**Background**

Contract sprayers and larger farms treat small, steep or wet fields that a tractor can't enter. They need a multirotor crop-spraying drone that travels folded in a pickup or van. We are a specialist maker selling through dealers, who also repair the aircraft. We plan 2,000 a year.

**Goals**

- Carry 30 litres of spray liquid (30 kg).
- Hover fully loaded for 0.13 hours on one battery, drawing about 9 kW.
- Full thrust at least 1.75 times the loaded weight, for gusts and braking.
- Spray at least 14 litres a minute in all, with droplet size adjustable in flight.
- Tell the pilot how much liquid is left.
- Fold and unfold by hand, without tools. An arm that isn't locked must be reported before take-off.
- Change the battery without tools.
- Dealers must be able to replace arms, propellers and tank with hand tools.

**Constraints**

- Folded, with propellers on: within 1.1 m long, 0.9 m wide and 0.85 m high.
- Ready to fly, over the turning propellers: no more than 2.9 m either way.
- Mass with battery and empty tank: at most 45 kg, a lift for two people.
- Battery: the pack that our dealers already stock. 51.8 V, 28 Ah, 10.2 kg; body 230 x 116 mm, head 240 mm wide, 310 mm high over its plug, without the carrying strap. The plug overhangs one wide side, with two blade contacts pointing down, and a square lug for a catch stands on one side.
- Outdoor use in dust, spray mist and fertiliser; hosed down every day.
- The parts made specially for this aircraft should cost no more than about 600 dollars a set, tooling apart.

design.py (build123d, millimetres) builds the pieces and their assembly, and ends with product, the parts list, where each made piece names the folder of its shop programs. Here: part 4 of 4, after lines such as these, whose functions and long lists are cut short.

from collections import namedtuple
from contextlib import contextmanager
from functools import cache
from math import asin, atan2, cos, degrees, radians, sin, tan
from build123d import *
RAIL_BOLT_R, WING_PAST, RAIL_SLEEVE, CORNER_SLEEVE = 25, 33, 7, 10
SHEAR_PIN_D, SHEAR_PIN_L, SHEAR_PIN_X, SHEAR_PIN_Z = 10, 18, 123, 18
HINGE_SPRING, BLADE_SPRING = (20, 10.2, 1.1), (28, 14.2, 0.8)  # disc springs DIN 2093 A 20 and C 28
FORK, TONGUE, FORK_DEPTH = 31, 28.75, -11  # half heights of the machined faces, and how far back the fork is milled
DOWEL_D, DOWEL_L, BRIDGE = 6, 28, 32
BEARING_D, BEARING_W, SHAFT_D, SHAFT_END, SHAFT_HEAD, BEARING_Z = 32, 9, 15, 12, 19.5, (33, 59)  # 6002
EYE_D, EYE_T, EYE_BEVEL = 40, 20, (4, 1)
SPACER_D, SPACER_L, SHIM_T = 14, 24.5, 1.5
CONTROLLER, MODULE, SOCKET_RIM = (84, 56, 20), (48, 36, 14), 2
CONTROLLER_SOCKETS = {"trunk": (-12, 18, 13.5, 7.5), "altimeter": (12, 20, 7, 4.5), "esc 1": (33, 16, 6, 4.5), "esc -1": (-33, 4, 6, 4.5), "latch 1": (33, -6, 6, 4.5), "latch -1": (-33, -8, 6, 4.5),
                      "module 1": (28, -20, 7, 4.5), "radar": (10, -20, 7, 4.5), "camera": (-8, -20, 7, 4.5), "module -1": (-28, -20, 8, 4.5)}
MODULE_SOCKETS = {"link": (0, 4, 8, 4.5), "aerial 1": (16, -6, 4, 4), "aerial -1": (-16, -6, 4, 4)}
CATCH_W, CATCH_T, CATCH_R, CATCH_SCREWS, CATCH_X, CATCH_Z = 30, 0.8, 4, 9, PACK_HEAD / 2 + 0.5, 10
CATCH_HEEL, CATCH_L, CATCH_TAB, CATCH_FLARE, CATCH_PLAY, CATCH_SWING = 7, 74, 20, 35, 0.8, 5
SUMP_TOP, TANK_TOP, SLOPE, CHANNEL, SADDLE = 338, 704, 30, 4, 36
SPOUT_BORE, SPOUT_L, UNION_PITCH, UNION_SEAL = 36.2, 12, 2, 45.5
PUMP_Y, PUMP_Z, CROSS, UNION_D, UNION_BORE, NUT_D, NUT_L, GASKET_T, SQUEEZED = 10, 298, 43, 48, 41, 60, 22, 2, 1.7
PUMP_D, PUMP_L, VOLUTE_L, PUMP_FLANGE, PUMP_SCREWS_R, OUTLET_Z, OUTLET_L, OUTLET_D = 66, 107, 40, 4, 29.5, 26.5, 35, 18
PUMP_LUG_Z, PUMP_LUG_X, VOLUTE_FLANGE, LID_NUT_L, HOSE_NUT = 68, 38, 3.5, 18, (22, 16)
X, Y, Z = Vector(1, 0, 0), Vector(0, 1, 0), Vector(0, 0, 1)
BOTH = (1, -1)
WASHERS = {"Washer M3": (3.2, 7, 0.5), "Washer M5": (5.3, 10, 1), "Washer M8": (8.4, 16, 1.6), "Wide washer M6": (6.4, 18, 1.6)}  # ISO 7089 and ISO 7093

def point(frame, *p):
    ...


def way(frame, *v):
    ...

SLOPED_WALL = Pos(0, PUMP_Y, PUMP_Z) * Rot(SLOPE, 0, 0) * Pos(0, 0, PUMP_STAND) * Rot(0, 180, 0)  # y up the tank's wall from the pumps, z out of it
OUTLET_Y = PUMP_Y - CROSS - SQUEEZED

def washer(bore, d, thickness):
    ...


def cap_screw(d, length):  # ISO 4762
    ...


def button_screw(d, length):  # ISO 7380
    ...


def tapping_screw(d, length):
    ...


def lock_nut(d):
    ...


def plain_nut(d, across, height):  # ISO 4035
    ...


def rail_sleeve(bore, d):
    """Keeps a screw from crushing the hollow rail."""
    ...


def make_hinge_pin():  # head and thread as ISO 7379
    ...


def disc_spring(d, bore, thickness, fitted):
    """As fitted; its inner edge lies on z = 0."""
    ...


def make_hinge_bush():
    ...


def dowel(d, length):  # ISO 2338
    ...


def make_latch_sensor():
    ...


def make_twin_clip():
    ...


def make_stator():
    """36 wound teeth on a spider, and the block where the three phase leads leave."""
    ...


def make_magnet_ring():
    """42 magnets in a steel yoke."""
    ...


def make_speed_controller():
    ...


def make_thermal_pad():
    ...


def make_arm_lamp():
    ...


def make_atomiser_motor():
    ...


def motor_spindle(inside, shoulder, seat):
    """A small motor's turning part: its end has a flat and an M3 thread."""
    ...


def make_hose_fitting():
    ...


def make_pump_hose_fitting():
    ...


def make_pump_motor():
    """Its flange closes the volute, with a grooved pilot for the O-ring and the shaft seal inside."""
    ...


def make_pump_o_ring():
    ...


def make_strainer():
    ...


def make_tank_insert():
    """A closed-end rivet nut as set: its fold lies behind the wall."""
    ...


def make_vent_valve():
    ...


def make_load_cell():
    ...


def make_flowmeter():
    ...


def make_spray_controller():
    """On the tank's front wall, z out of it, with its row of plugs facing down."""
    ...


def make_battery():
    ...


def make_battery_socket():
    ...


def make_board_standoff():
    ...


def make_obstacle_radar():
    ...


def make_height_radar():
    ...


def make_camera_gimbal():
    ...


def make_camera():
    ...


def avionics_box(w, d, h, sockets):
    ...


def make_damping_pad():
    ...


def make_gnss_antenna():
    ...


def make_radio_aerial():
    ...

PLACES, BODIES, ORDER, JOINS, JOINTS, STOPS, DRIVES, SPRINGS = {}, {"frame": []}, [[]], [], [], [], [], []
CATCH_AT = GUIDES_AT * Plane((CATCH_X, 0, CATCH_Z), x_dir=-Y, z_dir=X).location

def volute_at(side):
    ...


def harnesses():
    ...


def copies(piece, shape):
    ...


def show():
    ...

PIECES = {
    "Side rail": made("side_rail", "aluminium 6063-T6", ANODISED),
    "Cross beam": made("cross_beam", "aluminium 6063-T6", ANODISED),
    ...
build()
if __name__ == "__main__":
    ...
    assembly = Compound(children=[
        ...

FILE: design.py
        *copies("Corner sleeve", rail_sleeve(6.6, CORNER_SLEEVE)),  # Corner sleeve
        *copies("Shear pin", dowel(SHEAR_PIN_D, SHEAR_PIN_L)),  # Shear pin
        *copies("Rail sleeve", rail_sleeve(5.5, RAIL_SLEEVE)),  # Rail sleeve
        *copies("Hinge pin", make_hinge_pin()),  # Hinge pin
        *copies("Hinge bush", make_hinge_bush()),  # Hinge bush
        *copies("Latch pin", dowel(DOWEL_D, DOWEL_L)),  # Latch pin
        *copies("Twin clip", make_twin_clip()),  # Twin clip
        *copies("Latch sensor", make_latch_sensor()),  # Latch sensor
        *copies("Motor stator", make_stator()),  # Motor stator
        *copies("Motor rotor magnets", make_magnet_ring()),  # Motor rotor magnets
        *copies("Bearing outer ring", washer(21, BEARING_D, BEARING_W)),  # Bearing outer ring
        *copies("Bearing inner ring", washer(SHAFT_D, 20.4, BEARING_W)),  # Bearing inner ring
        *copies("Speed controller", make_speed_controller()),  # Speed controller
        *copies("Thermal pad", make_thermal_pad()),  # Thermal pad
        *copies("Arm lamp", make_arm_lamp()),  # Arm lamp
        *copies("Blade sleeve", washer(8.1, SPACER_D, SPACER_L)),  # Blade sleeve
        *copies("Blade friction washer", washer(SPACER_D + 0.1, 26, SHIM_T)),  # Blade friction washer
        *copies("Atomiser motor", make_atomiser_motor()),  # Atomiser motor
        *copies("Atomiser motor spindle", motor_spindle(49.8, 5, 7.3)),  # Atomiser motor spindle
        *copies("Hose fitting", make_hose_fitting()),  # Hose fitting
        *copies("Pump hose fitting", make_pump_hose_fitting()),  # Pump hose fitting
        *copies("Pump motor", make_pump_motor()),  # Pump motor
        *copies("Pump motor spindle", motor_spindle(39.8, 7.5, 7.8)),  # Pump motor spindle
        *copies("Pump O-ring", make_pump_o_ring()),  # Pump O-ring
        *copies("Strainer", make_strainer()),  # Strainer
        *copies("Tank insert", make_tank_insert()),  # Tank insert
        *copies("Vent valve", make_vent_valve()),  # Vent valve
        *copies("Load cell", make_load_cell()),  # Load cell
        *copies("Flowmeter", make_flowmeter()),  # Flowmeter
        *copies("Spray controller", make_spray_controller()),  # Spray controller
        *copies("Battery", make_battery()),  # Battery
        *copies("Battery socket", make_battery_socket()),  # Battery socket
        *copies("Board standoff", make_board_standoff()),  # Board standoff
        *copies("Obstacle radar", make_obstacle_radar()),  # Obstacle radar
        *copies("Height radar", make_height_radar()),  # Height radar
        *copies("Camera gimbal", make_camera_gimbal()),  # Camera gimbal
        *copies("Camera", make_camera()),  # Camera
        *copies("Flight controller", avionics_box(*CONTROLLER, CONTROLLER_SOCKETS)),  # Flight controller
        *copies("RTK module", avionics_box(*MODULE, MODULE_SOCKETS)),  # RTK module
        *copies("Radio receiver", avionics_box(*MODULE, MODULE_SOCKETS)),  # Radio receiver
        *copies("Damping pad", make_damping_pad()),  # Damping pad
        *copies("GNSS antenna", make_gnss_antenna()),  # GNSS antenna
        *copies("Radio aerial", make_radio_aerial()),  # Radio aerial
        *copies("Aerial nut", plain_nut(8, 13, 4)),  # Aerial nut
        *copies("Terminal screw, thread lock", cap_screw(5, 8)),  # Terminal screw, thread lock
        *copies("Cover screw M3x8, nylon patch", cap_screw(3, 8)),  # Cover screw M3x8, nylon patch
        *copies("Cover screw M5x10, nylon patch", cap_screw(5, 10)),  # Cover screw M5x10, nylon patch
        *copies("Screw M3x5, thread lock", cap_screw(3, 5)),  # Screw M3x5, thread lock
        *copies("Screw M3x8, thread lock", cap_screw(3, 8)),  # Screw M3x8, thread lock
        *copies("Screw M3x10, thread lock", cap_screw(3, 10)),  # Screw M3x10, thread lock
        *copies("Screw M3x20, thread lock", cap_screw(3, 20)),  # Screw M3x20, thread lock
        *copies("Screw M3x25, thread lock", cap_screw(3, 25)),  # Screw M3x25, thread lock
        *copies("Screw M4x8, thread lock", cap_screw(4, 8)),  # Screw M4x8, thread lock
        *copies("Screw M4x16, thread lock", cap_screw(4, 16)),  # Screw M4x16, thread lock
        *copies("Screw M4x20, thread lock", cap_screw(4, 20)),  # Screw M4x20, thread lock
        *copies("Screw M5x10, thread lock", cap_screw(5, 10)),  # Screw M5x10, thread lock
        *copies("Screw M5x12, thread lock", cap_screw(5, 12)),  # Screw M5x12, thread lock
        *copies("Screw M5x18, thread lock", cap_screw(5, 18)),  # Screw M5x18, thread lock
        *copies("Screw M5x30, thread lock", cap_screw(5, 30)),  # Screw M5x30, thread lock
        *copies("Screw M5x50, thread lock", cap_screw(5, 50)),  # Screw M5x50, thread lock
        *copies("Screw M6x14, thread lock", cap_screw(6, 14)),  # Screw M6x14, thread lock
        *copies("Screw M6x35, thread lock", cap_screw(6, 35)),  # Screw M6x35, thread lock
        *copies("Bolt M5x40", cap_screw(5, 40)),  # Bolt M5x40
        *copies("Bolt M5x60", cap_screw(5, 60)),  # Bolt M5x60
        *copies("Bolt M6x20", cap_screw(6, 20)),  # Bolt M6x20
        *copies("Washer M3", washer(*WASHERS["Washer M3"])),  # Washer M3
        *copies("Washer M5", washer(*WASHERS["Washer M5"])),  # Washer M5
        *copies("Washer M8", washer(*WASHERS["Washer M8"])),  # Washer M8
        *copies("Wide washer M6", washer(*WASHERS["Wide washer M6"])),  # Wide washer M6
        *copies("Hinge disc spring", disc_spring(*HINGE_SPRING, FORK - TONGUE - 1)),  # Hinge disc spring
        *copies("Blade disc spring", disc_spring(*BLADE_SPRING, SPACER_L - EYE_T - 2 * SHIM_T)),  # Blade disc spring
        *copies("Spindle screw, thread lock", button_screw(3, 8)),  # Spindle screw, thread lock
        *copies("Shaft screw, thread lock", button_screw(8, 16)),  # Shaft screw, thread lock
        *copies("Blade bolt, thread lock", button_screw(8, 40)),  # Blade bolt, thread lock
        *copies("Tapping screw 2.9x9.5", tapping_screw(2.9, 9.5)),  # Tapping screw 2.9x9.5
        *copies("Tapping screw 2.9x16", tapping_screw(2.9, 16)),  # Tapping screw 2.9x16
        *copies("Tapping screw 3.5x9.5", tapping_screw(3.5, 9.5)),  # Tapping screw 3.5x9.5
        *copies("Tapping screw 3.5x19", tapping_screw(3.5, 19)),  # Tapping screw 3.5x19
        *copies("Tapping screw 4.2x16", tapping_screw(4.2, 16)),  # Tapping screw 4.2x16
        *copies("Lock nut M4", lock_nut(4)),  # Lock nut M4
        *copies("Lock nut M5", lock_nut(5)),  # Lock nut M5
        *copies("Lock nut M6", lock_nut(6)),  # Lock nut M6
        *copies("Lock nut M8", lock_nut(8)),  # Lock nut M8
    ])
    product = {
        "name": "Agricultural spraying quadcopter drone, 30 litres",
        "yearly": 2000,
        "pieces": PIECES,
        "bodies": BODIES,
        "joins": JOINS,
        "joints": sorted(JOINTS, key=lambda j: (j["on"] != "frame", "rotor" in j["on"])),
        "stops": STOPS,
        "springs": SPRINGS,
        "limbs": [{"name": "battery catch", "of": "Battery catch-1", "box": [[-CATCH_W, -CATCH_L - CATCH_TAB, -1], [CATCH_W, -4, CATCH_TAB]],
                   "at": point(CATCH_AT, 0, -4, CATCH_T / 2), "axis": way(CATCH_AT, -X), "range": [0, CATCH_SWING]}],
        "drives": DRIVES,
        "tools": [{"on": "Tank-1", "at": point(SLOPED_WALL, 0, 80, -CHANNEL), "payload_kg": 30}],
        "balances": True,
        "harnesses": harnesses(),
        "order": ORDER[0],
        "show": show(),
        "tolerances": {"together": [["Cross beam", "Rear hinge root"], ["Cross beam", "Front hinge root"]]},
        "spec": {"grams": 40000, "size": [None, None, 752], "volts": 51.8, "watts": 9000, "run_hours": 0.13, "use": "outdoor", "rpm": 2800,  # the rotors' speed in loaded hover
                 "loads": [{"on": "Motor base-1", "newtons": 340, "way": [0, 0, 1]}, {"on": "Tank-1", "newtons": 300, "way": [0, 0, -1]}],  # a rotor's full thrust, at top speed; the liquid
                 "flows": [{"of": "water", "bar": 1.5, "in": [0, OUTLET_Y - SPOUT_L / 2, PUMP_Z], "out": point(volute_at(s), OUTLET_L + HOSE_NUT[1] - 2, 0, OUTLET_Z), "bore": 7} for s in BOTH]},
    }
